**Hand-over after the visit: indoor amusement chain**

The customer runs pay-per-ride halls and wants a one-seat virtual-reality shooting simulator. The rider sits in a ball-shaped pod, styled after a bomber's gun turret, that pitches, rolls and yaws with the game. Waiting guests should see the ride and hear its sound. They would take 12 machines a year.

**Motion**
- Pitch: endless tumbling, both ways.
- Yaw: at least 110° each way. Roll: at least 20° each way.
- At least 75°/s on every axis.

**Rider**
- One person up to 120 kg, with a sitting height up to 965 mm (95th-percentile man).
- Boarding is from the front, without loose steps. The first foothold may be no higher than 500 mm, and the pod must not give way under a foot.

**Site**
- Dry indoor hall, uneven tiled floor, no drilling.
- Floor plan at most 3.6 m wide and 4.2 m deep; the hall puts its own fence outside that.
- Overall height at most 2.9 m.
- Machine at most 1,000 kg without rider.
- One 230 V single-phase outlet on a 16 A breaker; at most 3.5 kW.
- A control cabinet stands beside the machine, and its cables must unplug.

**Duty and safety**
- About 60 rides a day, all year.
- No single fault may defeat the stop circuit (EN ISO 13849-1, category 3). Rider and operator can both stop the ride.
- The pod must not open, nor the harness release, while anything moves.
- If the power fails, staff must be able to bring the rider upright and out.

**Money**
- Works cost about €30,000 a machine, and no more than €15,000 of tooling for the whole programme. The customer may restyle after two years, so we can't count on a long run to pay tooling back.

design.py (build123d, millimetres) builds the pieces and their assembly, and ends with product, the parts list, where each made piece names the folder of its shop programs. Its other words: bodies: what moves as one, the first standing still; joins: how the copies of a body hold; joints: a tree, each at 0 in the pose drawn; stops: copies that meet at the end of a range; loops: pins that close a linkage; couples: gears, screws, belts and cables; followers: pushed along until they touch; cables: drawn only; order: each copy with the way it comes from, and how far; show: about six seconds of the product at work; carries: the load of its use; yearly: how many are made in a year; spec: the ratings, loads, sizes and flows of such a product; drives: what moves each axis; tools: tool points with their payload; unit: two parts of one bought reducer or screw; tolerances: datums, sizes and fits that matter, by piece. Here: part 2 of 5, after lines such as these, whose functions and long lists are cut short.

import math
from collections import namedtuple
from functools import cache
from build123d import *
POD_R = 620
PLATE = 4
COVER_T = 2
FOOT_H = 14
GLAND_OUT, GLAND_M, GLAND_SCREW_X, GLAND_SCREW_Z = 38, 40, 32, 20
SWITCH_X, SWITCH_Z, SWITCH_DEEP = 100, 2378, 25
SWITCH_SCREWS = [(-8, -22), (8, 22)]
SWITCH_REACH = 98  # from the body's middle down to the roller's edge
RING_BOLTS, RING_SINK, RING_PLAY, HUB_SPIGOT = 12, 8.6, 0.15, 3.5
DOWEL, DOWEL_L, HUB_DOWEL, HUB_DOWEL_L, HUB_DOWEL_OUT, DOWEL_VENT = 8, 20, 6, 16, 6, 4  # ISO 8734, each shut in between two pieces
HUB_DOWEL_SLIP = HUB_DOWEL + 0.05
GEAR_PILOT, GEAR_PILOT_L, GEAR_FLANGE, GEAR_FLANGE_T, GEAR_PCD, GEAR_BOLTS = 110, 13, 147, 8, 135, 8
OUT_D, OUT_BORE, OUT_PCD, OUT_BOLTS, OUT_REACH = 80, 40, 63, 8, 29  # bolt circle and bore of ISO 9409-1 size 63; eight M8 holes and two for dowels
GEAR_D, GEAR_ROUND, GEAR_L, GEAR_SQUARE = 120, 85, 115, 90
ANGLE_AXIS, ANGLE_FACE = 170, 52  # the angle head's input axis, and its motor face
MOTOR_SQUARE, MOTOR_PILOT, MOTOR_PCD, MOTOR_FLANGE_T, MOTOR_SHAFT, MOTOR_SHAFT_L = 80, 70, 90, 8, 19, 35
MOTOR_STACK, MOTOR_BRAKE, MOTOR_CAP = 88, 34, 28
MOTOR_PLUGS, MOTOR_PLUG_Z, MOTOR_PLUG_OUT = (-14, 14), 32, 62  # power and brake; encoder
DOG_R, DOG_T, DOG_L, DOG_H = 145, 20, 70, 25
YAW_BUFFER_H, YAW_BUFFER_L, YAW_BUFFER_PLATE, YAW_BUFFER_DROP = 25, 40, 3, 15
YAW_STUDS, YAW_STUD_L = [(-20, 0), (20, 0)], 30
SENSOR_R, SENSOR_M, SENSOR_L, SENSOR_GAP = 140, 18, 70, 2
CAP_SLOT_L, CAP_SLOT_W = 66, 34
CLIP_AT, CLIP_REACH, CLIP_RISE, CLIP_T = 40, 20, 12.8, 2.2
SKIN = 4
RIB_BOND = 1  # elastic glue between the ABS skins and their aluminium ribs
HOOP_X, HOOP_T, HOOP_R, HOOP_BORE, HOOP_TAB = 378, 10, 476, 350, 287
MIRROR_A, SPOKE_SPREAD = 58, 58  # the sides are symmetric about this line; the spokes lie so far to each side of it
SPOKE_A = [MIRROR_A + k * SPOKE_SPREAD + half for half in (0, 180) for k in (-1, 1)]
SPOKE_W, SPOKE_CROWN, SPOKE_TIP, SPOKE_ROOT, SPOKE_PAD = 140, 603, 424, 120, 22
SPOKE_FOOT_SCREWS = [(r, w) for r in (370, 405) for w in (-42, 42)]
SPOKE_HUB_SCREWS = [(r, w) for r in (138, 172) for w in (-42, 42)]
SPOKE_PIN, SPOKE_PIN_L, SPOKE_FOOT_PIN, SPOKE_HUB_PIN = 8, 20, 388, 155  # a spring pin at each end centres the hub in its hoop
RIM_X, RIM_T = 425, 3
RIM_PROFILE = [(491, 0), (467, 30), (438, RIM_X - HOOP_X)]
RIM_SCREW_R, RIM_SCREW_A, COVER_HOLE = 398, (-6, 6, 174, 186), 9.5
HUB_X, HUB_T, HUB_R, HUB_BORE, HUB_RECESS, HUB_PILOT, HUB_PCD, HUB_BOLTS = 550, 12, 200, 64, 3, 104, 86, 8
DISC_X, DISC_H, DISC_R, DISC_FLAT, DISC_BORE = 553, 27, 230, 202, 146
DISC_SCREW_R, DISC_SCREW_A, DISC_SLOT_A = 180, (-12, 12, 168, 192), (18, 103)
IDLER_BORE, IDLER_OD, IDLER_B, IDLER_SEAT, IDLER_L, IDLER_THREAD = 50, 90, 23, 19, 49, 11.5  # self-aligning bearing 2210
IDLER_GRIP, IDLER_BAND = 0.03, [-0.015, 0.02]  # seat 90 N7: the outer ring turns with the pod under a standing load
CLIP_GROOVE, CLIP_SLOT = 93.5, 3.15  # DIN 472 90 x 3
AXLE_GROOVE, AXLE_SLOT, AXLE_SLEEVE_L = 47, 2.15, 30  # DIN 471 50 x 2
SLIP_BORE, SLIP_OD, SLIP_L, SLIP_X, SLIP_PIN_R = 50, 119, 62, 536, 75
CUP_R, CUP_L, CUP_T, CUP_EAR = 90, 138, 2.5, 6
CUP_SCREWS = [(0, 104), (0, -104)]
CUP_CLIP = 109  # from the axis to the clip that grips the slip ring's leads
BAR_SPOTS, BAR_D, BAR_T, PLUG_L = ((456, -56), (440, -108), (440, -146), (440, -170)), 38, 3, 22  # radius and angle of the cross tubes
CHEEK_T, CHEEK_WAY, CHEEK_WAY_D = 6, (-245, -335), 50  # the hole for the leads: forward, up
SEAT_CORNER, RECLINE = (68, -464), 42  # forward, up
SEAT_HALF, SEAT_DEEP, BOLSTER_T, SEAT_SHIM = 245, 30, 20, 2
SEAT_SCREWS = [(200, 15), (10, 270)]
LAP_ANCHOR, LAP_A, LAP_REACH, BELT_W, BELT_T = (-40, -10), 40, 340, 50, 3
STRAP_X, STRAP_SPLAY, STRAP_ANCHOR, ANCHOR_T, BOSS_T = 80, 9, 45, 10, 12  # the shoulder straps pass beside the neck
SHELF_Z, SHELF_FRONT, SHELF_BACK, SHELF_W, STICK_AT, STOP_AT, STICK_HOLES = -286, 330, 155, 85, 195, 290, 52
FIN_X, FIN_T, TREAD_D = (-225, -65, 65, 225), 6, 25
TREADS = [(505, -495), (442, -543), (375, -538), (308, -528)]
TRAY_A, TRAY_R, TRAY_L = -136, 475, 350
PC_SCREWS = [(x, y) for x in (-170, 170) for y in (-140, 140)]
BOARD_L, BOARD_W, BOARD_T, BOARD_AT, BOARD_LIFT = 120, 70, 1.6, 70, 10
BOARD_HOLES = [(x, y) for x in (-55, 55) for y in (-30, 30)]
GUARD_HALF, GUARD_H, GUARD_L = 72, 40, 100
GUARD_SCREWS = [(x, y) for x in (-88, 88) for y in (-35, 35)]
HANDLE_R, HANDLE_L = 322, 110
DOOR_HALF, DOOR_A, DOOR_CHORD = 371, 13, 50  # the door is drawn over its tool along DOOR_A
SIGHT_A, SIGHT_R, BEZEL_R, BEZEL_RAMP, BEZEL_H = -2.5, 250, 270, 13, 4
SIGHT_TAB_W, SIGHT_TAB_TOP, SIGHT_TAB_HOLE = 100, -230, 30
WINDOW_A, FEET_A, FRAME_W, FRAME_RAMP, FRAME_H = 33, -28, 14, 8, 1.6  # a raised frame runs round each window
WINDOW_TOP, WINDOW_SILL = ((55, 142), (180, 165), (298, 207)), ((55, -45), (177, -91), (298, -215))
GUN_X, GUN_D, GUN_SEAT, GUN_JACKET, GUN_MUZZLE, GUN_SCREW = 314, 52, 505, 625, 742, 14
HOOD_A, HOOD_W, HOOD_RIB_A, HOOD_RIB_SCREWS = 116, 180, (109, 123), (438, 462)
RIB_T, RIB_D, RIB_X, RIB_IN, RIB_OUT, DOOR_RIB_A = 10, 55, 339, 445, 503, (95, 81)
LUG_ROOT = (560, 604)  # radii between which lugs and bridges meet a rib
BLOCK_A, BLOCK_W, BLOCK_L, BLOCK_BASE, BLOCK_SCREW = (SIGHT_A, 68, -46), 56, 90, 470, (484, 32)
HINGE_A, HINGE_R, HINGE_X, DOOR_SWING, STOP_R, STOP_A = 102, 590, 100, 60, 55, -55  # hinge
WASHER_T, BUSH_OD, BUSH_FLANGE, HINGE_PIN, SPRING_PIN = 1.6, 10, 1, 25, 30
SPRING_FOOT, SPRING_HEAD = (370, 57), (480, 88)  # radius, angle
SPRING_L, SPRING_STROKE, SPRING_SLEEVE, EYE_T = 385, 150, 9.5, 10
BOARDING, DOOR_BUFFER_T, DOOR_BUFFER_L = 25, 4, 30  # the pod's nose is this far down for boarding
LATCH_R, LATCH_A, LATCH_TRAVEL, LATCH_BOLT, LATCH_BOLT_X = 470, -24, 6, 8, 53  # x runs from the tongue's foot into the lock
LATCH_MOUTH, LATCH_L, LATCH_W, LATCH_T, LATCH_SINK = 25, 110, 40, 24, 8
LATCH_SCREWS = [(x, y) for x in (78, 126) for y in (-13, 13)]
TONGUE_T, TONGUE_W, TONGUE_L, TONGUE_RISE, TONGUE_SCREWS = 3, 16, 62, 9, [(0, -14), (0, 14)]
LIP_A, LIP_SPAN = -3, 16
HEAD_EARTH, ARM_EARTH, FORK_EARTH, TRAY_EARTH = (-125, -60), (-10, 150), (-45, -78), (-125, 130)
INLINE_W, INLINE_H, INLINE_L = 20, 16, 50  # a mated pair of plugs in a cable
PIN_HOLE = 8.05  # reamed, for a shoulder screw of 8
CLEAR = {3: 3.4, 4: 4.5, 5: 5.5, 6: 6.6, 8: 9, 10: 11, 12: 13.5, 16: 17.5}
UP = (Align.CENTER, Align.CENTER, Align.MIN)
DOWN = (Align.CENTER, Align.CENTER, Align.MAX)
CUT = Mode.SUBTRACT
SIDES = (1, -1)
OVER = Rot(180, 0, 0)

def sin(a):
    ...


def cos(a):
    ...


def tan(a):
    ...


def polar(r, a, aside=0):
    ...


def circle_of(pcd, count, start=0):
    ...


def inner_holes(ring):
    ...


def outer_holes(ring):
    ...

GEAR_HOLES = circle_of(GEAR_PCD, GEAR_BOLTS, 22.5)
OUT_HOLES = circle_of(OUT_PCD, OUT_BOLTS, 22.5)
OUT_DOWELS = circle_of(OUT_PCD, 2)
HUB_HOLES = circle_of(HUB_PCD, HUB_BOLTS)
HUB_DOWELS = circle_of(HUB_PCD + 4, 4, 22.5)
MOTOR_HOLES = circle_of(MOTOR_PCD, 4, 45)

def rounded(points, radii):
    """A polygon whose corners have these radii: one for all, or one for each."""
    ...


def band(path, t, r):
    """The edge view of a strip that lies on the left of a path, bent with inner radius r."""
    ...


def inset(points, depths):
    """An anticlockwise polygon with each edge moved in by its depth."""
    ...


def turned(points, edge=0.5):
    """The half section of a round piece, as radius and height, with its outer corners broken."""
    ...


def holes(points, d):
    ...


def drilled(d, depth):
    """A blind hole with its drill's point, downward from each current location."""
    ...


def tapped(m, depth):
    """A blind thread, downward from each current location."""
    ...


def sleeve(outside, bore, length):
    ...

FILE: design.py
@cache
def make_idler_housing():
    pilot, seat, clip = HUB_PILOT / 2 - 0.08, (IDLER_OD - IDLER_GRIP) / 2, IDLER_SEAT + IDLER_B
    with BuildPart() as housing:
        revolve(turned([(32, 0), (pilot, 0), (pilot, 4), (56, 4), (56, IDLER_L), (seat, IDLER_L), (seat, IDLER_SEAT), (38, IDLER_SEAT), (38, IDLER_SEAT - 2), (32, IDLER_SEAT - 2)]), Axis.Z)
        with Locations((0, 0, clip)):
            Cylinder(CLIP_GROOVE / 2, CLIP_SLOT, align=UP, mode=CUT)
        with Locations(*[Pos(*p) * OVER for p in HUB_HOLES]):
            tapped(8, IDLER_THREAD)
    return housing.part


@cache
def make_slip_ring_cup():
    with BuildPart() as cup:  # keeps hands and sleeves off the axle's end and its cables, which stand still as the pod turns
        with BuildSketch():
            SlotCenterPoint((0, 0), CUP_SCREWS[0], 24)
            holes(CUP_SCREWS, CLEAR[6])
        extrude(amount=CUP_EAR)
        Cylinder(CUP_R + CUP_T, CUP_L, align=UP)
        Cylinder(CUP_R, CUP_L - CUP_T, align=UP, mode=CUT)
        fillet(cup.edges().group_by(Axis.Z)[-1], CUP_T)
        with BuildSketch(Plane.YZ):  # for the pod's cables
            RectangleRounded(28, 60, 8)
        extrude(amount=-CUP_L, mode=CUT)
    return cup.part


# ---------------------------------------------------------------- pod: sides

BARS = [polar(*spot) for spot in BAR_SPOTS]
HINGE, LATCH = polar(HINGE_R, HINGE_A), polar(LATCH_R, LATCH_A)
LATCH_WAY = math.degrees(math.atan2(LATCH[1] - HINGE[1], LATCH[0] - HINGE[0])) - 90  # the tongue runs this way as the door shuts


def from_point(origin, a, points):
    """Points given along and across the direction a, in the side view of the pod."""
    return [(origin[0] + x, origin[1] + y) for x, y in (polar(along, a, aside) for along, aside in points)]


HANDLE_SCREWS = [polar(HANDLE_R, MIRROR_A, k * HANDLE_L / 2) for k in SIDES]
HOOD_SCREWS = [polar(r, a) for a in HOOD_RIB_A for r in HOOD_RIB_SCREWS]


def side_window(turn):
    """The opening in a side, with a tab standing into it at each end of the mirror line."""
    with BuildSketch() as window:
        Circle(HOOP_BORE)
        for a in (turn, turn + 180):
            with BuildSketch(mode=CUT):
                add(rounded([polar(HOOP_TAB - 20, a, -62), polar(400, a, -140), polar(400, a, 140), polar(HOOP_TAB - 20, a, 62)], 0))
                Circle(HOOP_TAB, mode=CUT)
        fillet(window.vertices().filter_by(lambda v: min(abs(sin(math.degrees(math.atan2(v.Y, v.X)) - turn)), 1) > 0.15 and abs(cos(math.degrees(math.atan2(v.Y, v.X)) - turn)) > 0.9), 25)
    return window.sketch


@cache
def make_hoop():
    with BuildPart() as hoop:
        with BuildSketch():
            Circle(HOOP_R)
            add(side_window(MIRROR_A), mode=CUT)
            holes(BARS, CLEAR[12])
            holes([polar(r, a, w) for a in SPOKE_A for r, w in SPOKE_FOOT_SCREWS] + HANDLE_SCREWS, CLEAR[8])
            holes(HOOD_SCREWS, CLEAR[5])
            holes([polar(SPOKE_FOOT_PIN, a) for a in SPOKE_A], SPOKE_PIN)
            holes(from_point(LATCH, LATCH_WAY, LATCH_SCREWS), 5)
            holes([polar(RIM_SCREW_R, MIRROR_A + a) for a in RIM_SCREW_A], 6)
            holes([polar(*SPRING_FOOT)], PIN_HOLE)
        extrude(amount=HOOP_T)
    return hoop.part


def spoke_crown(draft):
    """The ball that bounds a spoke; on the pattern it runs into the parting with draft, and that ridge is dressed off."""
    with BuildPart() as crown:
        Sphere(SPOKE_CROWN, rotation=(0, 0, 180))
        if draft:
            r, z = polar(SPOKE_CROWN, draft)
            revolve(turned([(0, -z), (r, -z), (SPOKE_CROWN / cos(draft), 0), (r, z), (0, z)], 0), Axis.Z)
    return crown.part


def spoke_casting(stock=0):
    """Parted at half its width. x runs along the pitch axis and y out from it; stock is left on both seats."""
    foot, pad, draft = HOOP_X + HOOP_T - stock, HUB_X + stock, SPOKE_W / 2 * tan(1.5)
    outside = [(foot, HOOP_BORE + 2), (RIM_X - 10, HOOP_BORE + 2), (HUB_X - SPOKE_PAD - 8, SPOKE_ROOT), (pad, SPOKE_ROOT), (pad, SPOKE_TIP), (foot, SPOKE_TIP)]
    window = [(RIM_X - 8, 385), (HUB_X - SPOKE_PAD, 140), (HUB_X - SPOKE_PAD, 248), (488, 324), (RIM_X - 4, 408)]
    seat = draft * bool(stock)
    with BuildPart() as spoke:
        for s in SIDES:
            loft([rounded(outside, [0, 12, 6, 0, 0, 0]), Pos(0, 0, s * SPOKE_W / 2) * rounded(inset(outside, [draft, draft, draft, seat, draft, seat]), [0, 12, 6, 0, 0, 0])], ruled=True)
        add(spoke_crown(1.5 * bool(stock)), mode=Mode.INTERSECT)
        for s in SIDES:
            loft([rounded(inset(window, [draft] * 5), [8, 8, 40, 200, 6]), Pos(0, 0, s * SPOKE_W / 2) * rounded(window, [8, 8, 40, 200, 6])], ruled=True, mode=CUT)
    return spoke.part


@cache
def make_spoke():
    with BuildPart() as spoke:
        add(spoke_casting())
        with Locations(*[Pos(HOOP_X + HOOP_T, r, w) * Rot(0, -90, 0) for r, w in SPOKE_FOOT_SCREWS]):
            tapped(8, 18)
        with Locations(*[Pos(HUB_X, r, w) * Rot(0, 90, 0) for r, w in SPOKE_HUB_SCREWS]):
            tapped(8, 15)
        with Locations(Pos(HOOP_X + HOOP_T, SPOKE_FOOT_PIN) * Rot(0, -90, 0), Pos(HUB_X, SPOKE_HUB_PIN) * Rot(0, 90, 0)):
            drilled(SPOKE_PIN, SPOKE_PIN_L / 2 + 2)
    return spoke.part


SPOKE_TURNS = [a - MIRROR_A for a in SPOKE_A]


@cache
def make_hub_plate():
    with BuildPart() as plate:
        with BuildSketch():
            Circle(HUB_R)
            Circle(HUB_BORE / 2, mode=CUT)
            holes(HUB_HOLES + [polar(r, a, w) for a in SPOKE_TURNS for r, w in SPOKE_HUB_SCREWS], CLEAR[8])
            holes([polar(DISC_SCREW_R, a) for a in DISC_SCREW_A] + [(SLIP_PIN_R, 0), (-CUP_CLIP, -CLIP_REACH)] + CUP_SCREWS, 6)
            holes([polar(SPOKE_HUB_PIN, a) for a in SPOKE_TURNS], SPOKE_PIN)
        extrude(amount=HUB_T)
        with Locations((0, 0, HUB_T)):
            Cylinder(HUB_PILOT / 2, HUB_RECESS, align=DOWN, mode=CUT)
        with Locations(*[(*p, HUB_T - HUB_RECESS) for p in HUB_DOWELS]):
            CounterBoreHole(DOWEL_VENT / 2, HUB_DOWEL_SLIP / 2, HUB_DOWEL_OUT + 1)
    return plate.part


def dish(profile, fillets, below=10):
    """The half section of a formed dish: its outside runs from the rim, carried on below z = 0, to the axis."""
    (r0, z0), (r1, z1) = profile[:2]
    return band([(r0 + below * (r0 - r1) / (z1 - z0), -below), *profile[1:], (0, profile[-1][1])], RIM_T, fillets)


RIM_FILLET, DISC_FILLET = 10, 14
DISC_PROFILE = [(DISC_R, 0), (DISC_R - 9, DISC_H - 10), (DISC_FLAT, DISC_H)]


def rim_opening():
    with BuildSketch() as opening:
        add(side_window(0))
        for a in SPOKE_TURNS:  # the spokes stand through it
            with Locations(Rot(0, 0, a) * Pos(SPOKE_TIP - 56, 0)):
                RectangleRounded(120, SPOKE_W + 8, 6)
    return opening.sketch


@cache
def make_rim_cover():
    with BuildPart() as cover:
        with BuildSketch(Plane.XZ):
            add(dish(RIM_PROFILE, RIM_FILLET))
        revolve(axis=Axis.Z)
        split(bisect_by=Plane.XY)
        extrude(rim_opening(), RIM_X, mode=CUT)
        with Locations(*[polar(RIM_SCREW_R, a) for a in RIM_SCREW_A]):
            Hole(COVER_HOLE / 2)
    return cover.part


def disc_openings():
    with BuildSketch() as openings:
        Circle(DISC_BORE / 2)
        with Locations(*[polar(r, a, w) for a in SPOKE_TURNS for r, w in SPOKE_HUB_SCREWS[2:]]):  # over the spokes' screws
            Circle(10)
        with Locations(*[Rot(0, 0, a) * Pos(150, 0) for a in DISC_SLOT_A]):
            SlotOverall(48, 12, rotation=90)
    return openings.sketch


@cache
def make_hub_disc():
    with BuildPart() as disc:
        with BuildSketch(Plane.XZ):
            add(dish(DISC_PROFILE, DISC_FILLET))
        revolve(axis=Axis.Z)
        split(bisect_by=Plane.XY)
        extrude(disc_openings(), DISC_H + 1, mode=CUT)
        with Locations(*[polar(DISC_SCREW_R, a) for a in DISC_SCREW_A]):
            Hole(COVER_HOLE / 2)
    return disc.part


# ---------------------------------------------------------------- pod: cradle


@cache
def make_cross_tube():
    with BuildPart() as tube:
        Cylinder(BAR_D / 2, 2 * HOOP_X)
        Cylinder(BAR_D / 2 - BAR_T, 2 * HOOP_X, mode=CUT)
    return tube.part


@cache
def make_tube_plug():
    r = BAR_D / 2 - BAR_T - 0.1
    with BuildPart() as plug:  # its chamfer takes the weld
        revolve(turned([(0, -PLUG_L), (r, -PLUG_L), (r, 0), (0, 0)], 1.5), Axis.Z)
        Hole(12 / 2)
    return plug.part


CHEEK_IN = SEAT_HALF + SEAT_SHIM  # washers fill what the weldment and the seat leave
CHEEK_OUT = CHEEK_IN + CHEEK_T


def on_seat(*points):
    return from_point(SEAT_CORNER, RECLINE, points)


@cache
def make_seat_cheek():
    corners = [(SHELF_FRONT, SHELF_Z + 10), (SHELF_FRONT, -325), (280, -418), (20, -590), (-120, -590), polar(TRAY_R, TRAY_A, TRAY_L / 2 + 15), polar(TRAY_R, TRAY_A, -TRAY_L / 2), (-470, -40), (-410, -40),
               (-335, -195), (-75, -222), (35, -400), (SHELF_BACK - 10, SHELF_Z + 10)]
    with BuildPart() as cheek:
        with BuildSketch():
            add(rounded(corners, [10, 30, 40, 30, 30, 10, 20, 25, 25, 80, 30, 50, 10]))
            holes(BARS, BAR_D + 0.4)
            holes(on_seat(*SEAT_SCREWS), CLEAR[8])
            holes([CHEEK_WAY], CHEEK_WAY_D)
            holes([(-55, -500)], 110)  # lightening
            holes([(-120, -335), (150, -405)], 90)
            holes([(-245, -260), (-45, -395), (-412, -165)], 56)
        extrude(amount=CHEEK_T)
    return cheek.part


@cache
def make_footrest_fin():
    eye, (x, y) = BAR_D / 2 + 7, BARS[0]
    corners = [(x - eye, y), (x + eye, y), (335, -492), (445, -480), (522, -425), (542, -500), (405, -610), (385, -568), (280, -560), (240, -500)]
    with BuildPart() as fin:
        with BuildSketch():
            add(rounded(corners, [0, 0, 40, 40, 12, 20, 6, 10, 30, 60]))
            with Locations(BARS[0]):
                Circle(eye + 1)
            holes(BARS[:1], BAR_D + 0.4)
            holes(TREADS, TREAD_D + 0.4)
        extrude(amount=FIN_T / 2, both=True)
    return fin.part


TREAD_L = FIN_X[-1] - FIN_X[0] + FIN_T + 10


@cache
def make_tread():
    with BuildPart() as tread:
        Cylinder(TREAD_D / 2, TREAD_L)
        Cylinder(TREAD_D / 2 - 2, TREAD_L, mode=CUT)
    return tread.part


STICK_SCREWS = [(x * STICK_HOLES / 2, y * STICK_HOLES / 2) for x in SIDES for y in SIDES]


@cache
def make_stick_shelf():
    with BuildPart() as shelf:
        with BuildSketch():
            add(rounded([(SHELF_BACK, 0), (SHELF_FRONT - 10, 0), (SHELF_FRONT - 10, SHELF_W), (SHELF_BACK, SHELF_W)], [0, 0, 15, 15]))
            holes([(STICK_AT, SHELF_W / 2)], 52)
            holes([(STICK_AT + x, SHELF_W / 2 + y) for x, y in STICK_SCREWS], 4)
            holes([(STOP_AT, SHELF_W / 2)], 22.3)
        extrude(amount=PLATE / 2, both=True)
    return shelf.part


@cache
def make_strap_tab():
    with BuildPart() as tab:  # shoulder anchor
        with BuildSketch():
            add(rounded([(-BELT_W / 2, BAR_D / 2), (BELT_W / 2, BAR_D / 2), (BELT_W / 2, STRAP_ANCHOR + 20), (-BELT_W / 2, STRAP_ANCHOR + 20)], [0, 0, 12, 12]))
            holes([(0, STRAP_ANCHOR)], 10)
        extrude(amount=BOSS_T / 2, both=True)
    return tab.part


@cache
def make_lap_boss():
    with BuildPart() as boss:  # lap belt anchor
        Cylinder(16, BOSS_T, align=UP)
        Hole(10 / 2)
    return boss.part


@cache
def make_tray():
    with BuildPart() as tray:
        with BuildSketch():
            RectangleRounded(2 * CHEEK_OUT, TRAY_L - 30, 6)
            holes(PC_SCREWS, CLEAR[5])
            holes([TRAY_EARTH], CLEAR[6])
            holes([(x, BOARD_AT + y) for x, y in BOARD_HOLES], 3)
            holes([(x, BOARD_AT + y) for x, y in GUARD_SCREWS], 4)
            with Locations((-165, 0), (165, 0)):
                RectangleRounded(110, 210, 30, mode=CUT)
            with Locations((0, -65)):
                RectangleRounded(160, 110, 30, mode=CUT)
        extrude(amount=PLATE)
    return tray.part


@cache
def make_board_guard():
    lip = GUARD_HALF + 28
    with BuildPart() as guard:  # open at both ends for the leads
        with BuildSketch(Plane.XZ):
            add(band([(-lip, 0), (-GUARD_HALF + COVER_T, 0), (-GUARD_HALF + COVER_T, GUARD_H), (GUARD_HALF - COVER_T, GUARD_H), (GUARD_HALF - COVER_T, 0), (lip, 0)], COVER_T, COVER_T))
        extrude(amount=GUARD_L / 2, both=True)
        with Locations(*GUARD_SCREWS):
            Hole(CLEAR[4] / 2)
    return guard.part


@cache
def make_pod_board():
    with BuildPart() as board:  # reads the sticks, talks to the computer and links the stop circuit
        with BuildSketch():
            Rectangle(BOARD_L, BOARD_W)
            holes(BOARD_HOLES, 3.2)
        extrude(amount=BOARD_T)
    return board.part


# ---------------------------------------------------------------- pod: door and hood


def facing(a):
    """In the door's own frame: z points out at the pod angle a."""
    return Plane(Rot(DOOR_A - a, 0, 0))


def upper_windows():
    with BuildSketch() as windows:
        with BuildLine():
            top, sill = ThreePointArc(*WINDOW_TOP), ThreePointArc(*WINDOW_SILL)
            Line(top @ 0, sill @ 0)
            Line(top @ 1, sill @ 1)
        make_face()
        fillet(windows.vertices(), 13)
        mirror(about=Plane.YZ)
    return windows.sketch


def on_ball(outline, r):
    return Wire([Edge.make_three_point_arc(*[(p.X, p.Y, math.sqrt(r**2 - p.X**2 - p.Y**2)) for p in (edge @ 0, edge @ 0.5, edge @ 1)]) for edge in outline.edges()])


@cache
def window_frames():
    """Each frame's edge is a ramp, lofted from an outline just under the skin to a smaller one just over the frame."""
    window = upper_windows().faces().sort_by(Axis.X)[-1].outer_wire()
    foot, top = window.offset_2d(FRAME_W + 2 * FRAME_RAMP), window.offset_2d(FRAME_W - FRAME_RAMP)
    with BuildPart() as frames:
        add(Solid.make_loft([Pos(0, 0, POD_R / 2) * foot, on_ball(foot, POD_R - FRAME_H), on_ball(top, POD_R + 2 * FRAME_H), Pos(0, 0, 2 * POD_R) * top], ruled=True))
        Sphere(POD_R + FRAME_H, rotation=(90, 0, 180), mode=Mode.INTERSECT)
        mirror(about=Plane.YZ)
    return facing(WINDOW_A) * frames.part


def door_ball(r):
    """A ball with the raised bezel round the sight opening, and the windows' frames."""
    top, foot = (math.degrees(math.asin(x / POD_R)) for x in (BEZEL_R, BEZEL_R + BEZEL_RAMP))
    frames = scale(window_frames(), r / POD_R, about=(0, 0, 0), mode=Mode.PRIVATE)
    with BuildPart() as ball:
        with BuildSketch(Plane(facing(SIGHT_A).location * Rot(0, 0, -90) * Rot(90, 0, 0))):
            with BuildLine():
                crown = CenterArc((0, 0), r + BEZEL_H, 90, -top)
                rest = CenterArc((0, 0), r, 90 - foot, foot - 180)
                Line(crown @ 1, rest @ 0)
                Line(rest @ 1, crown @ 0)
            make_face()
        revolve(axis=Axis((0, 0, 0), facing(SIGHT_A).z_dir))
        add(frames)
    return ball.part


def sight_opening():
    with BuildSketch() as opening:
        Circle(SIGHT_R)
        with Locations((0, SIGHT_TAB_TOP - 30)):
            RectangleRounded(SIGHT_TAB_W, 60, 8, mode=CUT)
        fillet(opening.vertices().group_by(Axis.Y)[0], 5)
        with Locations(*[(s * GUN_X, 0) for s in SIDES]):
            Circle(GUN_D / 2 + 0.5)
    return opening.sketch


def foot_opening():
    with BuildSketch() as opening:
        with BuildLine():
            ThreePointArc((-238, -47), (0, -99), (238, -47))
            Polyline((238, -47), (257, -450), (-257, -450), (-238, -47))
        make_face()
        fillet(opening.vertices().group_by(Axis.Y)[-1], 60)
    return opening.sketch


@cache
def make_door_shell():
    with BuildPart() as shell:
        add(door_ball(POD_R))
        add(door_ball(POD_R - SKIN), mode=CUT)
        with Locations((0, 0, DOOR_CHORD)):
            Box(2 * DOOR_HALF, 3 * POD_R, POD_R, align=UP, mode=Mode.INTERSECT)
        for a, opening in ((SIGHT_A, sight_opening()), (WINDOW_A, upper_windows()), (FEET_A, foot_opening())):
            extrude(facing(a).offset(POD_R / 2) * opening, POD_R, dir=facing(a).z_dir, mode=CUT)
        with Locations(*[facing(SIGHT_A).location * Pos(s * SIGHT_TAB_HOLE, SIGHT_TAB_TOP - 14, POD_R / 2) for s in SIDES]):
            Cylinder(3, POD_R, align=UP, mode=CUT)
    return shell.part


@cache
def make_hood():
    with BuildPart() as hood:
        Sphere(POD_R, rotation=(0, 90, 0))
        Sphere(POD_R - SKIN, rotation=(0, 90, 0), mode=CUT)
        Box(2 * DOOR_HALF, HOOD_W, POD_R + 1, align=UP, mode=Mode.INTERSECT)
    return hood.part


def arch(half):
    """A rib across the pod; the glue line over it lets the skin grow and shrink."""
    with BuildSketch() as rib:
        Circle(POD_R - SKIN - RIB_BOND)
        Circle(POD_R - SKIN - RIB_D, mode=CUT)
        Rectangle(2 * half, POD_R, align=(Align.CENTER, Align.MIN), mode=Mode.INTERSECT)
    return rib.sketch


@cache
def make_hood_rib():
    with BuildPart() as rib:
        extrude(arch(HOOP_X), RIB_T / 2, both=True)
        with Locations(*[Pos(s * HOOP_X, r) * Rot(0, s * 90, 0) for s in SIDES for r in HOOD_RIB_SCREWS]):
            tapped(5, 13)
    return rib.part


@cache
def make_door_rib():
    with BuildPart() as rib:
        extrude(arch(RIB_X), RIB_T / 2, both=True)
    return rib.part


@cache
def make_rib_bridge():
    half = (HOOD_RIB_A[1] - HOOD_RIB_A[0]) / 2
    with BuildPart() as bridge:  # behind each lug, it hands the hinge's moment on to the second rib
        extrude(rounded([polar(r, 90 + s * half, -s * RIB_T / 2) for s in SIDES for r in LUG_ROOT[::s]], 0), RIB_T / 2, both=True)
    return bridge.part


BLOCK_SCREWS = [polar(BLOCK_SCREW[0], a, k * BLOCK_SCREW[1]) for a in BLOCK_A for k in SIDES]


@cache
def make_door_bow():
    """A side of the door's frame; its toe shuts against a buffer on the front cross tube."""
    bar_r, bar_a = BAR_SPOTS[0]
    top, toe = (DOOR_RIB_A[0], RIB_T / 2), (bar_a, BAR_D / 2 + DOOR_BUFFER_T)
    with BuildPart() as bow:
        with BuildSketch():
            Circle(RIB_OUT)
            Circle(RIB_IN, mode=CUT)
            add(rounded([polar(bar_r - 20, *toe), polar(RIB_IN + 10, *toe), polar(RIB_IN + 5, bar_a, 75), polar(bar_r - 20, bar_a, 45)], 0))
            add(rounded([polar(300, *toe), polar(900, *toe), (900, 0), polar(900, *top), polar(300, *top)], 0), mode=Mode.INTERSECT)
            for start, span in ((8, 22), (35, 22), (-17, 6)):
                SlotArc(CenterArc((0, 0), (RIB_IN + RIB_OUT) / 2, start, span), 26, mode=CUT)
            holes(BLOCK_SCREWS, CLEAR[5])
            holes([polar(*SPRING_HEAD)], PIN_HOLE)
            holes(from_point(LATCH, LATCH_WAY, TONGUE_SCREWS), 5)
        extrude(amount=RIB_T)
    return bow.part


def lug_arm(a):
    """From the hinge's axis to the face of the rib at the angle a; x points back along the skin and y outward."""
    turn = HINGE_A - a
    root = [polar(r, 90 + turn, math.copysign(RIB_T / 2, -turn)) for r in LUG_ROOT]
    with BuildSketch() as arm:
        add(rounded([(0, -14), *[(x, y - HINGE_R) for x, y in root], (0, 14)], 0))
        Circle(14)
    return arm.sketch


@cache
def make_hood_lug():
    with BuildPart() as lug:
        with BuildSketch():
            add(lug_arm(HOOD_RIB_A[0]))
            add(rounded([polar(r, STOP_A - DOOR_SWING, w) for r, w in ((0, 10), (30, -8), (STOP_R + 10, -8), (STOP_R + 10, -24), (14, -30), (-6, -12))], [0, 10, 0, 6, 15, 0]))  # the open door's stop
            Circle(PIN_HOLE / 2, mode=CUT)
        extrude(amount=RIB_T)
    return lug.part


@cache
def make_door_lug():
    with BuildPart() as lug:
        with BuildSketch():
            add(lug_arm(DOOR_RIB_A[0]))
            SlotCenterPoint(polar(STOP_R / 2, STOP_A), polar(STOP_R, STOP_A), 28)
            Circle(BUSH_OD / 2, mode=CUT)  # H7
            holes([polar(STOP_R, STOP_A)], 10)
        extrude(amount=RIB_T)
    return lug.part


@cache
def make_shell_block():
    # Glued under the door's skin and screwed to a bow; the middle pair carries the guns
    with BuildPart() as block:
        with Locations((RIB_X - BLOCK_W / 2, 0, BLOCK_BASE)):
            Box(BLOCK_W, BLOCK_L, 100, align=UP)
        Sphere(POD_R - SKIN - 0.1, rotation=(0, 0, 180), mode=Mode.INTERSECT)
        with Locations((GUN_X, 0, GUN_SEAT)):
            Box(2 * BLOCK_W, GUN_D + 2, 100, align=UP, mode=CUT)
        with Locations(*[(GUN_X, k * GUN_SCREW) for k in SIDES]):
            Cylinder(CLEAR[5] / 2, POD_R, align=UP, mode=CUT)
        with Locations(*[Pos(RIB_X, k * BLOCK_SCREW[1], BLOCK_SCREW[0]) * Rot(0, 90, 0) for k in SIDES]):
            Cylinder(3.8 / 2, 26, align=DOWN, mode=CUT)
    return block.part


@cache
def make_door_lip():
    """Bridges the slit beside each gun."""
    under, low = POD_R - SKIN - 0.1, POD_R - SKIN - 5
    with BuildPart() as lip:
        with BuildSketch(Plane(Rot(-LIP_SPAN / 2, 0, 0))) as section:
            with Locations(((DOOR_HALF + HOOP_X) / 2 - 0.4, 0)):
                Rectangle(HOOP_X - DOOR_HALF - 1.2, POD_R, align=(Align.CENTER, Align.MIN))
            Circle(POD_R, mode=Mode.INTERSECT)
            with BuildSketch():
                with Locations((RIB_X + RIB_T + 6, 0)):
                    Rectangle(18, POD_R, align=Align.MIN)
                Circle(under, mode=Mode.INTERSECT)
            Circle(low, mode=CUT)
            fillet(section.vertices().sort_by_distance((DOOR_HALF, math.sqrt(under**2 - DOOR_HALF**2), 0))[1:], 0.8)
        revolve(axis=Axis.X, revolution_arc=LIP_SPAN)
    return lip.part


@cache
def make_gun():
    jacket, muzzle = GUN_JACKET - GUN_SEAT, GUN_MUZZLE - GUN_SEAT
    with BuildPart() as gun:
        revolve(turned([(0, 0), (GUN_D / 2, 0), (GUN_D / 2, jacket), (13, jacket), (13, muzzle - 38), (16, muzzle - 35), (16, muzzle), (8, muzzle), (8, muzzle - 60), (0, muzzle - 60)], 1.5), Axis.Z)
        with Locations(*[(0, 0, jacket - 10 - 12 * k) for k in range(6)]):  # cooling ribs
            Torus(GUN_D / 2, 3.5, mode=CUT)
        with Locations(Pos(0, 0, muzzle - 17) * Rot(0, 90, 0)):
            Cylinder(5, GUN_D, mode=CUT)
        with Locations(*[(0, k * GUN_SCREW) for k in SIDES]):
            Cylinder(3.8 / 2, 20, align=UP, mode=CUT)
    return gun.part


def cover_pillar(length):
    """Its neck stands through the cover, so the screw bears on metal."""
    bore, neck = CLEAR[6] / 2, COVER_HOLE / 2 - 0.25
    with BuildPart() as pillar:
        revolve(turned([(bore, 0), (7, 0), (7, length - RIM_T), (neck, length - RIM_T), (neck, length), (bore, length)], 0), Axis.Z)
    return pillar.part


@cache
def make_cover_sleeve():
    return cover_pillar(RIM_X - HOOP_X - HOOP_T)


@cache
def make_disc_sleeve():
    return cover_pillar(DISC_X + DISC_H - HUB_X - HUB_T)


@cache
def make_spring_sleeve():
    return sleeve(14, 8.2, SPRING_SLEEVE)


# ---------------------------------------------------------------- bought: fasteners

CAP_HEAD = {3: 5.5, 4: 7, 5: 8.5, 6: 10, 8: 13, 10: 16, 12: 18, 16: 24}
CAP_KEY = {3: 2.5, 4: 3, 5: 4, 6: 5, 8: 6, 10: 8, 12: 10, 16: 14}
BUTTON_HEAD = {4: 7.6, 5: 9.5, 6: 10.5, 8: 14, 10: 17.5}
BUTTON_KEY = {4: 2.5, 5: 3, 6: 4, 8: 5, 10: 6}


def hexagon(across, z):
    with BuildSketch(Plane.XY.offset(z)) as sketch:
        RegularPolygon(across / 2, 6, major_radius=False)
    return sketch.sketch


@cache
def make_cap_screw(m, length):
    with BuildPart() as screw:  # ISO 4762
        Cylinder(m / 2, length, align=DOWN)
        Cylinder(CAP_HEAD[m] / 2, m, align=UP)
        extrude(hexagon(CAP_KEY[m], m), -0.55 * m, mode=CUT)
    return screw.part


@cache
def make_button_screw(m, length):
    r, h = BUTTON_HEAD[m] / 2, 0.55 * m
    with BuildPart() as screw:  # ISO 7380
        with BuildSketch(Plane.XZ):
            with BuildLine():
                Polyline((0.42 * r, h), (0, h), (0, -length), (m / 2, -length), (m / 2, 0), (r, 0), (r, 0.2 * h))
                RadiusArc((r, 0.2 * h), (0.42 * r, h), -1.2 * r)
            make_face()
        revolve(axis=Axis.Z)
        extrude(hexagon(BUTTON_KEY[m], h), -0.6 * h, mode=CUT)
    return screw.part


@cache
def make_flanged_screw(length):
    with BuildPart() as screw:  # ISO 7380-2, M6
        add(make_button_screw(6, length))
        Cylinder(13.6 / 2, 1.2, align=UP)
    return screw.part


@cache
def make_tapping_screw(length):
    with BuildPart() as screw:
        revolve(turned([(0, -length), (0.5, -length), (2.4, 3.8 - length), (2.4, 0), (4.55, 0), (4.55, 2.3), (3, 4), (0, 4)], 0), Axis.Z)
        with Locations((0, 0, 4)):
            Box(4.5, 1, 2, align=DOWN, mode=CUT)
            Box(1, 4.5, 2, align=DOWN, mode=CUT)
    return screw.part


@cache
def make_set_screw():
    with BuildPart() as screw:  # ISO 4026 M5 x 8
        Cylinder(5 / 2, 8, align=DOWN)
        extrude(hexagon(2.5, 0), -3, mode=CUT)
    return screw.part


@cache
def make_shoulder_screw(length):
    with BuildPart() as screw:  # ISO 7379, shoulder 8, M6
        revolve(turned([(0, -11), (3, -11), (3, -2.6), (2.3, -2.6), (2.3, 0), (4, 0), (4, length), (6.5, length), (6.5, length + 5.5), (0, length + 5.5)], 0.25), Axis.Z)
        extrude(hexagon(4, length + 5.5), -3.3, mode=CUT)
    return screw.part


@cache
def make_dowel(d, length):
    with BuildPart() as dowel:  # ISO 8734
        revolve(turned([(0, -length / 2), (d / 2, -length / 2), (d / 2, length / 2), (0, length / 2)], d / 10), Axis.Z)
    return dowel.part


@cache
def make_spring_pin(d, length):
    r, wall = d / 2, d / 5
    with BuildPart() as pin:  # ISO 8752
        revolve(turned([(r - wall, -length), (r - wall / 2, -length), (r, 2.2 - length), (r, -2.2), (r - wall / 2, 0), (r - wall, 0)], 0), Axis.Z)
        with Locations((0, -r)):
            Box(1.2, d, length, align=DOWN, mode=CUT)
    return pin.part


@cache
def make_yaw_buffer():
    with BuildPart() as buffer:  # cellular, so that it hardly bulges between head and arm; bonded to the studs' plate
        with BuildSketch(Plane.XY.offset(YAW_BUFFER_PLATE)):
            RectangleRounded(DOG_L, YAW_BUFFER_H, 3)
        extrude(amount=YAW_BUFFER_L - YAW_BUFFER_PLATE)
    return buffer.part


@cache
def make_yaw_buffer_stud():
    with BuildPart() as plate:
        with BuildSketch():
            RectangleRounded(DOG_L, YAW_BUFFER_H, 3)
        extrude(amount=YAW_BUFFER_PLATE)
        with Locations(*YAW_STUDS):
            Cylinder(6 / 2, YAW_STUD_L, align=DOWN)
    return plate.part


@cache
def make_buffer(d, length):
    with BuildPart() as buffer:  # rubber, bonded to the stud's plate
        Cone(d / 2, 0.42 * d, length, align=UP)
        Cylinder(d / 2 - 3, 2, align=UP, mode=CUT)
    return buffer.part


@cache
def make_buffer_stud(d, m, length):
    with BuildPart() as stud:
        Cylinder(d / 2 - 3, 2, align=UP)
        Cylinder(m / 2, length, align=DOWN)
    return stud.part


@cache
def make_wing_screw():
    with BuildPart() as screw:
        Cone(6.5, 5.5, 8, align=UP)
        Cylinder(4 / 2, 8, align=DOWN)
        for s in SIDES:
            with BuildSketch(Plane.XZ):
                with Locations((s * 11, 11.5)):
                    Circle(5.5)
                with Locations((s * 2.75, 4.4)):
                    Rectangle(2.75, 5.6)
                make_hull()
            extrude(amount=1.5, both=True)
    return screw.part


@cache
def make_thin_nut(m, across, height):
    with BuildPart() as nut:
        extrude(hexagon(across, 0), height)
        Hole(m / 2)
    return nut.part


@cache
def make_lock_nut():
    with BuildPart() as nut:  # ISO 7040 M6
        extrude(hexagon(10, 0), 5.2)
        Cylinder(4.7, 7, align=UP)
        Hole(6 / 2)
    return nut.part


@cache
def make_flange_nut():
    with BuildPart() as nut:  # DIN 6923 M6
        extrude(hexagon(10, 0), 6)
        Cylinder(14.2 / 2, 1.1, align=UP)
        Hole(6 / 2)
    return nut.part


@cache
def make_washer(outside, bore, t=WASHER_T):
    return sleeve(outside, bore, t)


@cache
def make_hinge_bush():
    with BuildPart() as bush:
        revolve(turned([(4.02, -8.5), (BUSH_OD / 2, -8.5), (BUSH_OD / 2, 0), (7.5, 0), (7.5, BUSH_FLANGE), (4.02, BUSH_FLANGE)], 0.2), Axis.Z)
    return bush.part


Lug = namedtuple("Lug", "t reach sleeve")
TWIN_LUG, END_LUG = Lug(1, 26.5, 6.7), Lug(0.8, 21.5, 4.9)  # for two earth wires of 2.5 mm2, and for one


@cache
def make_earth_lug(size):
    with BuildPart() as lug:
        with BuildSketch():
            Circle(12 / 2)
            Rectangle(16, size.sleeve - 1.1, align=(Align.MIN, Align.CENTER))
            Circle(6.4 / 2, mode=CUT)
        extrude(amount=size.t)
        with BuildSketch(Plane.YZ.offset(size.reach)):
            with Locations((0, size.sleeve / 2 + 0.2)):
                Circle(size.sleeve / 2)
        extrude(amount=12.5 - size.reach)
    return lug.part


@cache
def make_standoff():
    with BuildPart() as standoff:
        extrude(hexagon(5.5, 0), BOARD_LIFT)
        Cylinder(3 / 2, 6, align=DOWN)
        with Locations((0, 0, BOARD_LIFT)):
            Hole(3 / 2, 6)
    return standoff.part


@cache
def make_circlip():
    with BuildPart() as clip:  # DIN 472 90 x 3
        with BuildSketch():
            Circle(CLIP_GROOVE / 2)
            with Locations((0, -1.5)):
                Circle(40.6, mode=CUT)
            with Locations((0, -42.5)):
                RectangleRounded(30, 9, 3)
                Rectangle(11, 20, mode=CUT)
            Circle(CLIP_GROOVE / 2, mode=Mode.INTERSECT)
            holes([(s * 10, -41.3) for s in SIDES], 3.5)
        extrude(amount=3)
    return clip.part


@cache
def make_axle_clip():
    with BuildPart() as clip:  # DIN 471 50 x 2
        with BuildSketch():
            with Locations((0, 1.2)):
                Circle(27.4)
            with Locations((0, -26)):
                RectangleRounded(18, 8, 2)
                Rectangle(5, 20, mode=CUT)
            Circle(AXLE_GROOVE / 2, mode=CUT)
            holes([(s * 5.8, -27) for s in SIDES], 2.5)
        extrude(amount=2)
    return clip.part


@cache
def make_p_clip():
    with BuildPart() as clip:
        with BuildSketch(Plane.XZ):
            Rectangle(CLIP_REACH + 7.5, CLIP_T, align=Align.MIN)
            with Locations((0, CLIP_RISE)):
                Circle(CLIP_RISE)
                Circle(10, mode=CUT)
        extrude(amount=7.5, both=True)
        with Locations((CLIP_REACH, 0)):
            Hole(6.4 / 2)
    return clip.part


@cache
def make_loom_gland():
    with BuildPart() as gland:
        revolve(turned([(0, -36), (19, -36), (22, -30), (22, -8), (GLAND_M / 2, -8), (GLAND_M / 2, 10), (0, 10)], 0), Axis.Z)
        extrude(hexagon(46, 0), -8)
        Hole(14)
    return gland.part


@cache
def make_grommet(hole, bore, panel):
    r, lip = hole / 2, 0.5 + hole / 20
    with BuildPart() as grommet:
        revolve(turned([(bore / 2, -1.2), (r + lip, -1.2), (r + lip, 0), (r, 0), (r, panel), (r + lip + 0.5, panel), (r + lip + 0.5, panel + 1.5), (bore / 2, panel + 1.5)], 0), Axis.Z)
    return grommet.part


@cache
def make_inline_plug():
    with BuildPart() as plug:
        Box(INLINE_W - 3, INLINE_H - 3, INLINE_L)
        with BuildSketch():  # the socket's shroud
            RectangleRounded(INLINE_W, INLINE_H, 2)
        extrude(amount=INLINE_L / 3)
        with Locations((0, INLINE_H / 2, -3)):  # the latch
            Box(6, 4, 18)
    return plug.part


@cache
def make_loom_grommet():
    with BuildPart() as grommet:
        for z, t, over in ((-1.5, 1.5, 2), (0, PLATE, 0), (PLATE, 2, 8)):
            with BuildSketch(Plane.XY.offset(z)):
                SlotOverall(CAP_SLOT_L + over, CAP_SLOT_W + over, rotation=90)
            extrude(amount=t)
        Hole(14)
    return grommet.part


@cache
def make_tread_cap():
    with BuildPart() as cap:
        revolve(turned([(0, -11), (TREAD_D / 2 - 2, -11), (TREAD_D / 2 - 2, 0), (TREAD_D / 2, 0), (TREAD_D / 2, 3), (0, 3)], 1), Axis.Z)
        with Locations((0, 0, -3), (0, 0, -7)):  # the ribs that grip
            Cylinder(TREAD_D / 2 - 1.7, 1.5)
    return cap.part


@cache
def make_levelling_foot():
    with BuildPart() as foot:
        revolve(turned([(0, -FOOT_H), (35, -FOOT_H), (35, -7), (20, -6), (0, -6)], 1), Axis.Z)
        extrude(hexagon(24, -6), 6)
        Cylinder(16 / 2, 40, align=UP)
    return foot.part


# ---------------------------------------------------------------- bought: bearings and drives

ROLLER = 7  # half the diagonal of a crossed roller

@cache
def make_outer_ring(size):
    track, mid = size.track / 2 + 0.25, size.width / 2
    with BuildPart() as ring:
        revolve(turned([(track, 0), (size.od / 2, 0), (size.od / 2, size.width), (track, size.width), (track, mid + ROLLER), (track + ROLLER, mid), (track, mid - ROLLER)], 0), Axis.Z)
        chamfer(ring.edges().filter_by(GeomType.CIRCLE).group_by(SortBy.RADIUS)[-1], 1.25)
        with Locations(*[(*p, size.width) for p in outer_holes(size)]):
            CounterBoreHole(CLEAR[8] / 2, 14 / 2, RING_SINK)
    return ring.part


@cache
def make_inner_ring(size):
    bore, track, mid = size.bore / 2, size.track / 2 - 0.25, size.width / 2
    with BuildPart() as ring:
        revolve(turned([(bore, 0), (track, 0), (track, mid - ROLLER - 0.25), (track + ROLLER + 0.25, mid), (track, mid + ROLLER + 0.25), (track, size.width), (bore, size.width)], 0), Axis.Z)
        chamfer(ring.edges().filter_by(GeomType.CIRCLE).group_by(SortBy.RADIUS)[0], 1.25)
        with Locations(*inner_holes(size)):
            Hole(8 / 2)
    return ring.part


IDLER_TRACK = 40.5  # the radius of the outer ring's spherical raceway


@cache
def make_idler_outer():
    with BuildPart() as ring:
        revolve(turned([(0, 0), (IDLER_OD / 2, 0), (IDLER_OD / 2, IDLER_B), (0, IDLER_B)], 1), Axis.Z)
        with Locations((0, 0, IDLER_B / 2)):
            Sphere(IDLER_TRACK + 0.03, mode=CUT)
    return ring.part


@cache
def make_idler_inner():
    with BuildPart() as ring:
        revolve(turned([(IDLER_BORE / 2, 0), (30.5, 0), (30.5, 1.5), (IDLER_OD / 2, 1.5), (IDLER_OD / 2, IDLER_B - 1.5), (30.5, IDLER_B - 1.5), (30.5, IDLER_B), (IDLER_BORE / 2, IDLER_B)], 1), Axis.Z)
        with Locations((0, 0, IDLER_B / 2)):
            Sphere(IDLER_TRACK, mode=Mode.INTERSECT)
    return ring.part


OUT_IN, SUN_D, COUPLING_D = 20, 16, 36  # inside the reducer
MOTOR_FACE = Pos(0, 0, GEAR_L)
ANGLE_MOTOR_FACE = Pos(0, 0, ANGLE_AXIS) * Rot(0, 90, 0) * Pos(0, 0, ANGLE_FACE)


def motor_seat():
    """Under each current location: the motor's pilot recess and threads, and room for the coupling."""
    Cylinder(MOTOR_PILOT / 2, 4, align=DOWN, mode=CUT)
    Cylinder(MOTOR_SHAFT / 2 + 4, 6, align=DOWN, mode=CUT)
    with Locations((0, 0, -6)):
        Cylinder(COUPLING_D / 2 + 0.1, MOTOR_SHAFT_L - 0.9, align=DOWN, mode=CUT)
    with Locations(*MOTOR_HOLES):
        Cylinder(6 / 2, 15, align=DOWN, mode=CUT)


@cache
def make_planet_stage():
    """Its mounting face is z = 0, and the output stands out below."""
    pilot, body = GEAR_PILOT / 2 - 0.01, GEAR_D / 2
    with BuildPart() as case:
        revolve(turned([(OUT_D / 2 + 0.05, -GEAR_PILOT_L), (pilot, -GEAR_PILOT_L), (pilot, 0), (GEAR_FLANGE / 2, 0), (GEAR_FLANGE / 2, GEAR_FLANGE_T), (body, GEAR_FLANGE_T), (body, 42), (body - 1, 43), (body, 44),
                        (body, GEAR_ROUND), (SUN_D / 2 + 0.1, GEAR_ROUND), (SUN_D / 2 + 0.1, OUT_IN + 0.05), (46.05, OUT_IN + 0.05), (46.05, -0.05), (OUT_D / 2 + 0.05, -0.05)], 0.8), Axis.Z)
        with Locations(*GEAR_HOLES):
            Hole(CLEAR[6] / 2)
        with Locations(MOTOR_FACE):
            Cylinder(COUPLING_D / 2 + 0.1, MOTOR_SHAFT_L + 5.1, align=DOWN, mode=CUT)
    return case.part


@cache
def make_motor_adapter():
    with BuildPart() as adapter:
        with BuildSketch(Plane.XY.offset(GEAR_ROUND)):
            RectangleRounded(GEAR_SQUARE, GEAR_SQUARE, 10)
        extrude(amount=GEAR_L - GEAR_ROUND)
        with Locations(MOTOR_FACE):
            motor_seat()
    return adapter.part


@cache
def make_angle_head():
    half = GEAR_SQUARE / 2
    with BuildPart() as head:
        with Locations((0, 0, GEAR_ROUND)):
            Cylinder(GEAR_D / 2 - 4, ANGLE_AXIS - half - GEAR_ROUND, align=UP)
        with BuildSketch(Plane.XZ):
            add(rounded([(-half, ANGLE_AXIS - half), (ANGLE_FACE, ANGLE_AXIS - half), (ANGLE_FACE, ANGLE_AXIS + half), (-10, ANGLE_AXIS + half), (-half, ANGLE_AXIS + 10)], [0, 0, 0, 10, 10]))
        extrude(amount=half, both=True)
        Cylinder(SUN_D / 2 + 0.1, ANGLE_AXIS, align=UP, mode=CUT)
        with Locations(ANGLE_MOTOR_FACE):
            motor_seat()
            Cylinder(SUN_D / 2 + 0.1, ANGLE_FACE + SUN_D, align=DOWN, mode=CUT)
    return head.part


@cache
def make_reducer_output(reach=OUT_IN):
    with BuildPart() as output:
        revolve(turned([(0, 8 - OUT_REACH), (OUT_BORE / 2, 8 - OUT_REACH), (OUT_BORE / 2, -OUT_REACH), (OUT_D / 2, -OUT_REACH), (OUT_D / 2, 0), (46, 0), (46, OUT_IN), (0, OUT_IN)]), Axis.Z)
        Cylinder(SUN_D / 2, reach, align=UP)
        with Locations(*[(*p, -OUT_REACH) for p in OUT_HOLES]):
            Cylinder(8 / 2, 17, align=UP, mode=CUT)
        with Locations(*[(*p, -OUT_REACH) for p in OUT_DOWELS]):
            Cylinder(DOWEL / 2, DOWEL_L / 2, align=UP, mode=CUT)
    return output.part


@cache
def make_reducer_input(reach):
    """From the motor's face; the coupling takes a shaft of 19 with its 6 mm key."""
    with BuildPart() as pinion:
        Cylinder(SUN_D / 2, reach, align=DOWN)
        Cylinder(COUPLING_D / 2, MOTOR_SHAFT_L + 5, align=DOWN)
        Cylinder(COUPLING_D / 2, 6.05, align=DOWN, mode=CUT)
        Cylinder(MOTOR_SHAFT / 2, MOTOR_SHAFT_L, align=DOWN, mode=CUT)
        with Locations((0, MOTOR_SHAFT / 2)):
            Box(6, 5.6, MOTOR_SHAFT_L, align=DOWN, mode=CUT)
    return pinion.part


def motor_section(across):
    with BuildSketch() as section:
        RectangleRounded(across, across, 6)
        with Locations(*circle_of(MOTOR_PCD + 12, 4, 45)):  # room for the screws
            RectangleRounded(24, 24, 7, mode=CUT)
    return section.sketch


@cache
def make_motor_stator():
    """Its flange is z = 0, and the shaft stands out below."""
    with BuildPart() as stator:
        with BuildSketch():
            RectangleRounded(MOTOR_SQUARE, MOTOR_SQUARE, 6)
            holes(MOTOR_HOLES, CLEAR[6])
        extrude(amount=MOTOR_FLANGE_T)
        extrude(motor_section(MOTOR_SQUARE - 1), MOTOR_STACK)
        Cylinder(MOTOR_PILOT / 2 - 0.01, 3, align=DOWN)
        with Locations(*[Pos(x, 0, MOTOR_PLUG_Z) * Rot(-90, 0, 0) for x in MOTOR_PLUGS]):  # keyed sockets
            Cylinder(11, MOTOR_PLUG_OUT, align=UP)
        Cylinder(MOTOR_SHAFT / 2 + 0.05, 2 * MOTOR_STACK, mode=CUT)
        with Locations((0, 0, MOTOR_STACK / 2)):
            Cylinder(22.5, MOTOR_STACK - 23.9, mode=CUT)
    return stator.part


@cache
def make_motor_brake():
    with BuildPart() as brake:
        extrude(Pos(0, 0, MOTOR_STACK) * motor_section(MOTOR_SQUARE), MOTOR_BRAKE)
        Hole(MOTOR_SHAFT / 2 + 0.05)
    return brake.part


@cache
def make_motor_encoder():
    with BuildPart() as encoder:
        with BuildSketch(Plane.XY.offset(MOTOR_STACK + MOTOR_BRAKE)):
            RectangleRounded(MOTOR_SQUARE - 8, MOTOR_SQUARE - 8, 26)
        extrude(amount=MOTOR_CAP, taper=4)
        fillet(encoder.edges().group_by(Axis.Z)[-1], 4)
        Cylinder(MOTOR_SHAFT / 2 + 0.05, MOTOR_STACK + MOTOR_BRAKE + 11, align=UP, mode=CUT)
    return encoder.part


@cache
def make_motor_rotor():
    with BuildPart() as rotor:
        Cylinder(MOTOR_SHAFT / 2, MOTOR_SHAFT_L, align=DOWN)
        Cylinder(MOTOR_SHAFT / 2, MOTOR_STACK + MOTOR_BRAKE + 10, align=UP)
        with Locations((0, 0, MOTOR_STACK / 2)):
            Cylinder(22, MOTOR_STACK - 24)
        with Locations((0, MOTOR_SHAFT / 2, -7)):  # key DIN 6885 6 x 6 x 25
            Box(6, 5, 25, align=DOWN)
    return rotor.part


SLIP_SLEEVE, SLIP_COLLAR, SLIP_SCREW_A = 72, 12, (0, 90)


@cache
def make_slip_ring_sleeve():
    with BuildPart() as rings:
        Cylinder(SLIP_SLEEVE / 2, SLIP_L + SLIP_COLLAR, align=UP)
        with Locations((0, 0, SLIP_L / 2)):
            Cylinder(SLIP_SLEEVE / 2 + 5, SLIP_L - 16)
        Hole(SLIP_BORE / 2)
        with Locations(*[Pos(0, 0, SLIP_L + SLIP_COLLAR / 2) * Rot(0, 0, a) * Rot(0, 90, 0) for a in SLIP_SCREW_A]):
            Cylinder(5 / 2, SLIP_SLEEVE, align=UP, mode=CUT)
    return rings.part


@cache
def make_slip_ring_housing():
    with BuildPart() as housing:
        Cylinder(SLIP_OD / 2, SLIP_L, align=UP)
        with BuildSketch():  # the torque tab
            Rectangle(SLIP_PIN_R + 9, 24, align=(Align.MIN, Align.CENTER))
            with Locations((SLIP_PIN_R + 8, 0)):
                SlotOverall(28, 8.4, mode=CUT)
        extrude(amount=2)
        Hole(SLIP_SLEEVE / 2 + 0.05)
        with Locations((0, 0, SLIP_L / 2)):
            Cylinder(SLIP_SLEEVE / 2 + 5.05, SLIP_L - 15.9, mode=CUT)
    return housing.part


# ---------------------------------------------------------------- bought: door fittings

SPRING_NECK, SPRING_BODY = 20, SPRING_STROKE + 42


@cache
def make_door_buffer():
    return sleeve(BAR_D + 2 * DOOR_BUFFER_T, BAR_D - 1, DOOR_BUFFER_L)  # its bore is under size, and grips the tube


def spring_eye():
    with BuildSketch() as eye:
        Circle(8)
        Rectangle(SPRING_NECK, 12.8, align=(Align.MIN, Align.CENTER))
        Circle(8.1 / 2, mode=CUT)
    return eye.sketch


@cache
def make_spring_tube():
    with BuildPart() as tube:
        with BuildSketch(Plane.YZ.offset(SPRING_NECK)):
            Circle(18 / 2)
        extrude(amount=SPRING_BODY)
        fillet(tube.edges().filter_by(GeomType.CIRCLE), 2)
        with BuildSketch(Plane.YZ.offset(SPRING_NECK + 6)):
            Circle(8.2 / 2)
        extrude(amount=SPRING_BODY, mode=CUT)
        extrude(spring_eye(), EYE_T / 2, both=True)
    return tube.part


@cache
def make_spring_rod():
    with BuildPart() as rod:
        with BuildSketch(Plane.YZ.offset(SPRING_NECK)):
            Circle(8 / 2)
        extrude(amount=SPRING_L - SPRING_STROKE - 2 * SPRING_NECK - 8)
        extrude(spring_eye(), EYE_T / 2, both=True)
    return rod.part


# A guard lock is drawn from the foot of its tongue on the door's bow; z points out to the hoop
LATCH_TOP = HOOP_X - RIB_X - RIB_T
BOLT_TIP, BOLT_L = TONGUE_RISE - 1.5, 10


@cache
def make_latch_body():
    slot = (TONGUE_W + 4, TONGUE_T + 1.6)
    with BuildPart() as body:
        with BuildSketch(Plane.XY.offset(LATCH_TOP)):
            with Locations((LATCH_MOUTH + LATCH_L / 2, 0)):
                RectangleRounded(LATCH_L, LATCH_W, 3)
        extrude(amount=-LATCH_T)
        with BuildSketch(Plane.YZ.offset(LATCH_MOUTH)) as mouth:
            with Locations((0, TONGUE_RISE + TONGUE_T / 2)):
                Rectangle(*slot)
        extrude(amount=TONGUE_L + 4 - LATCH_MOUTH, mode=CUT)
        extrude(offset(mouth.sketch, 2.5, kind=Kind.INTERSECTION, mode=Mode.PRIVATE), 5, taper=26, mode=CUT)  # the funnel
        with Locations((LATCH_BOLT_X - LATCH_BOLT / 2, 0, BOLT_TIP)):
            Box(LATCH_BOLT + 0.1, LATCH_BOLT + 0.1, BOLT_L + LATCH_TRAVEL, align=UP, mode=CUT)
        with Locations(*[Pos(*p, LATCH_TOP - LATCH_T) * OVER for p in LATCH_SCREWS]):
            CounterBoreHole(CLEAR[5] / 2, 10 / 2, LATCH_SINK, LATCH_T)
    return body.part


@cache
def make_latch_plunger():
    front, top = LATCH_BOLT_X - LATCH_BOLT, BOLT_TIP + BOLT_L
    with BuildPart() as bolt:  # the tongue pushes its ramp aside, and a spring drops it into the tongue's eye
        with BuildSketch(Plane.XZ):
            add(rounded([(LATCH_BOLT_X, BOLT_TIP), (LATCH_BOLT_X, top), (front, top), (front, BOLT_TIP + LATCH_BOLT * tan(30))], 0))
        extrude(amount=LATCH_BOLT / 2, both=True)
    return bolt.part


@cache
def make_latch_tongue():
    with BuildPart() as tongue:
        with BuildSketch(Plane.XZ):
            add(band([(-7, 0), (10, 0), (10 + TONGUE_RISE, TONGUE_RISE), (TONGUE_L, TONGUE_RISE)], TONGUE_T, 2))
        extrude(amount=TONGUE_W / 2, both=True)
        with BuildSketch():
            RectangleRounded(14, LATCH_W, 4)
        extrude(amount=TONGUE_T)
        with Locations(*TONGUE_SCREWS):
            Hole(CLEAR[5] / 2)
        with Locations((LATCH_BOLT_X + 0.1, 0, TONGUE_RISE)):
            Box(LATCH_BOLT + 2, LATCH_BOLT + 2, TONGUE_T, align=(Align.MAX, Align.CENTER, Align.MIN), mode=CUT)
    return tongue.part


# ---------------------------------------------------------------- bought: switches and cockpit


@cache
def make_switch_body():
    with BuildPart() as body:
        Box(30, 60, SWITCH_DEEP, align=UP)
        with Locations((0, -41, SWITCH_DEEP / 2)):
            Box(20, 22, 20)
        fillet(body.edges().filter_by(Axis.Y), 2)
        with Locations(*SWITCH_SCREWS):
            Hole(CLEAR[4] / 2)
        with BuildSketch(Plane.XZ.offset(32)):
            with Locations((0, SWITCH_DEEP / 2)):
                Circle(10.1 / 2)
        extrude(amount=30, mode=CUT)
    return body.part


@cache
def make_switch_plunger():
    with BuildPart() as plunger:
        with BuildSketch(Plane.XZ.offset(38)):
            with Locations((0, SWITCH_DEEP / 2)):
                Circle(10 / 2)
        extrude(amount=SWITCH_REACH - 38 - 9)
        with Locations((0, 9 - SWITCH_REACH, SWITCH_DEEP / 2)):  # the roller
            Cylinder(9, 6)
    return plunger.part


@cache
def make_roll_sensor():
    with BuildPart() as sensor:
        Cylinder(SENSOR_M / 2, SENSOR_L, align=UP)
        chamfer(sensor.edges().filter_by(GeomType.CIRCLE), 0.6)
    return sensor.part


SOCKET_THREAD = 14
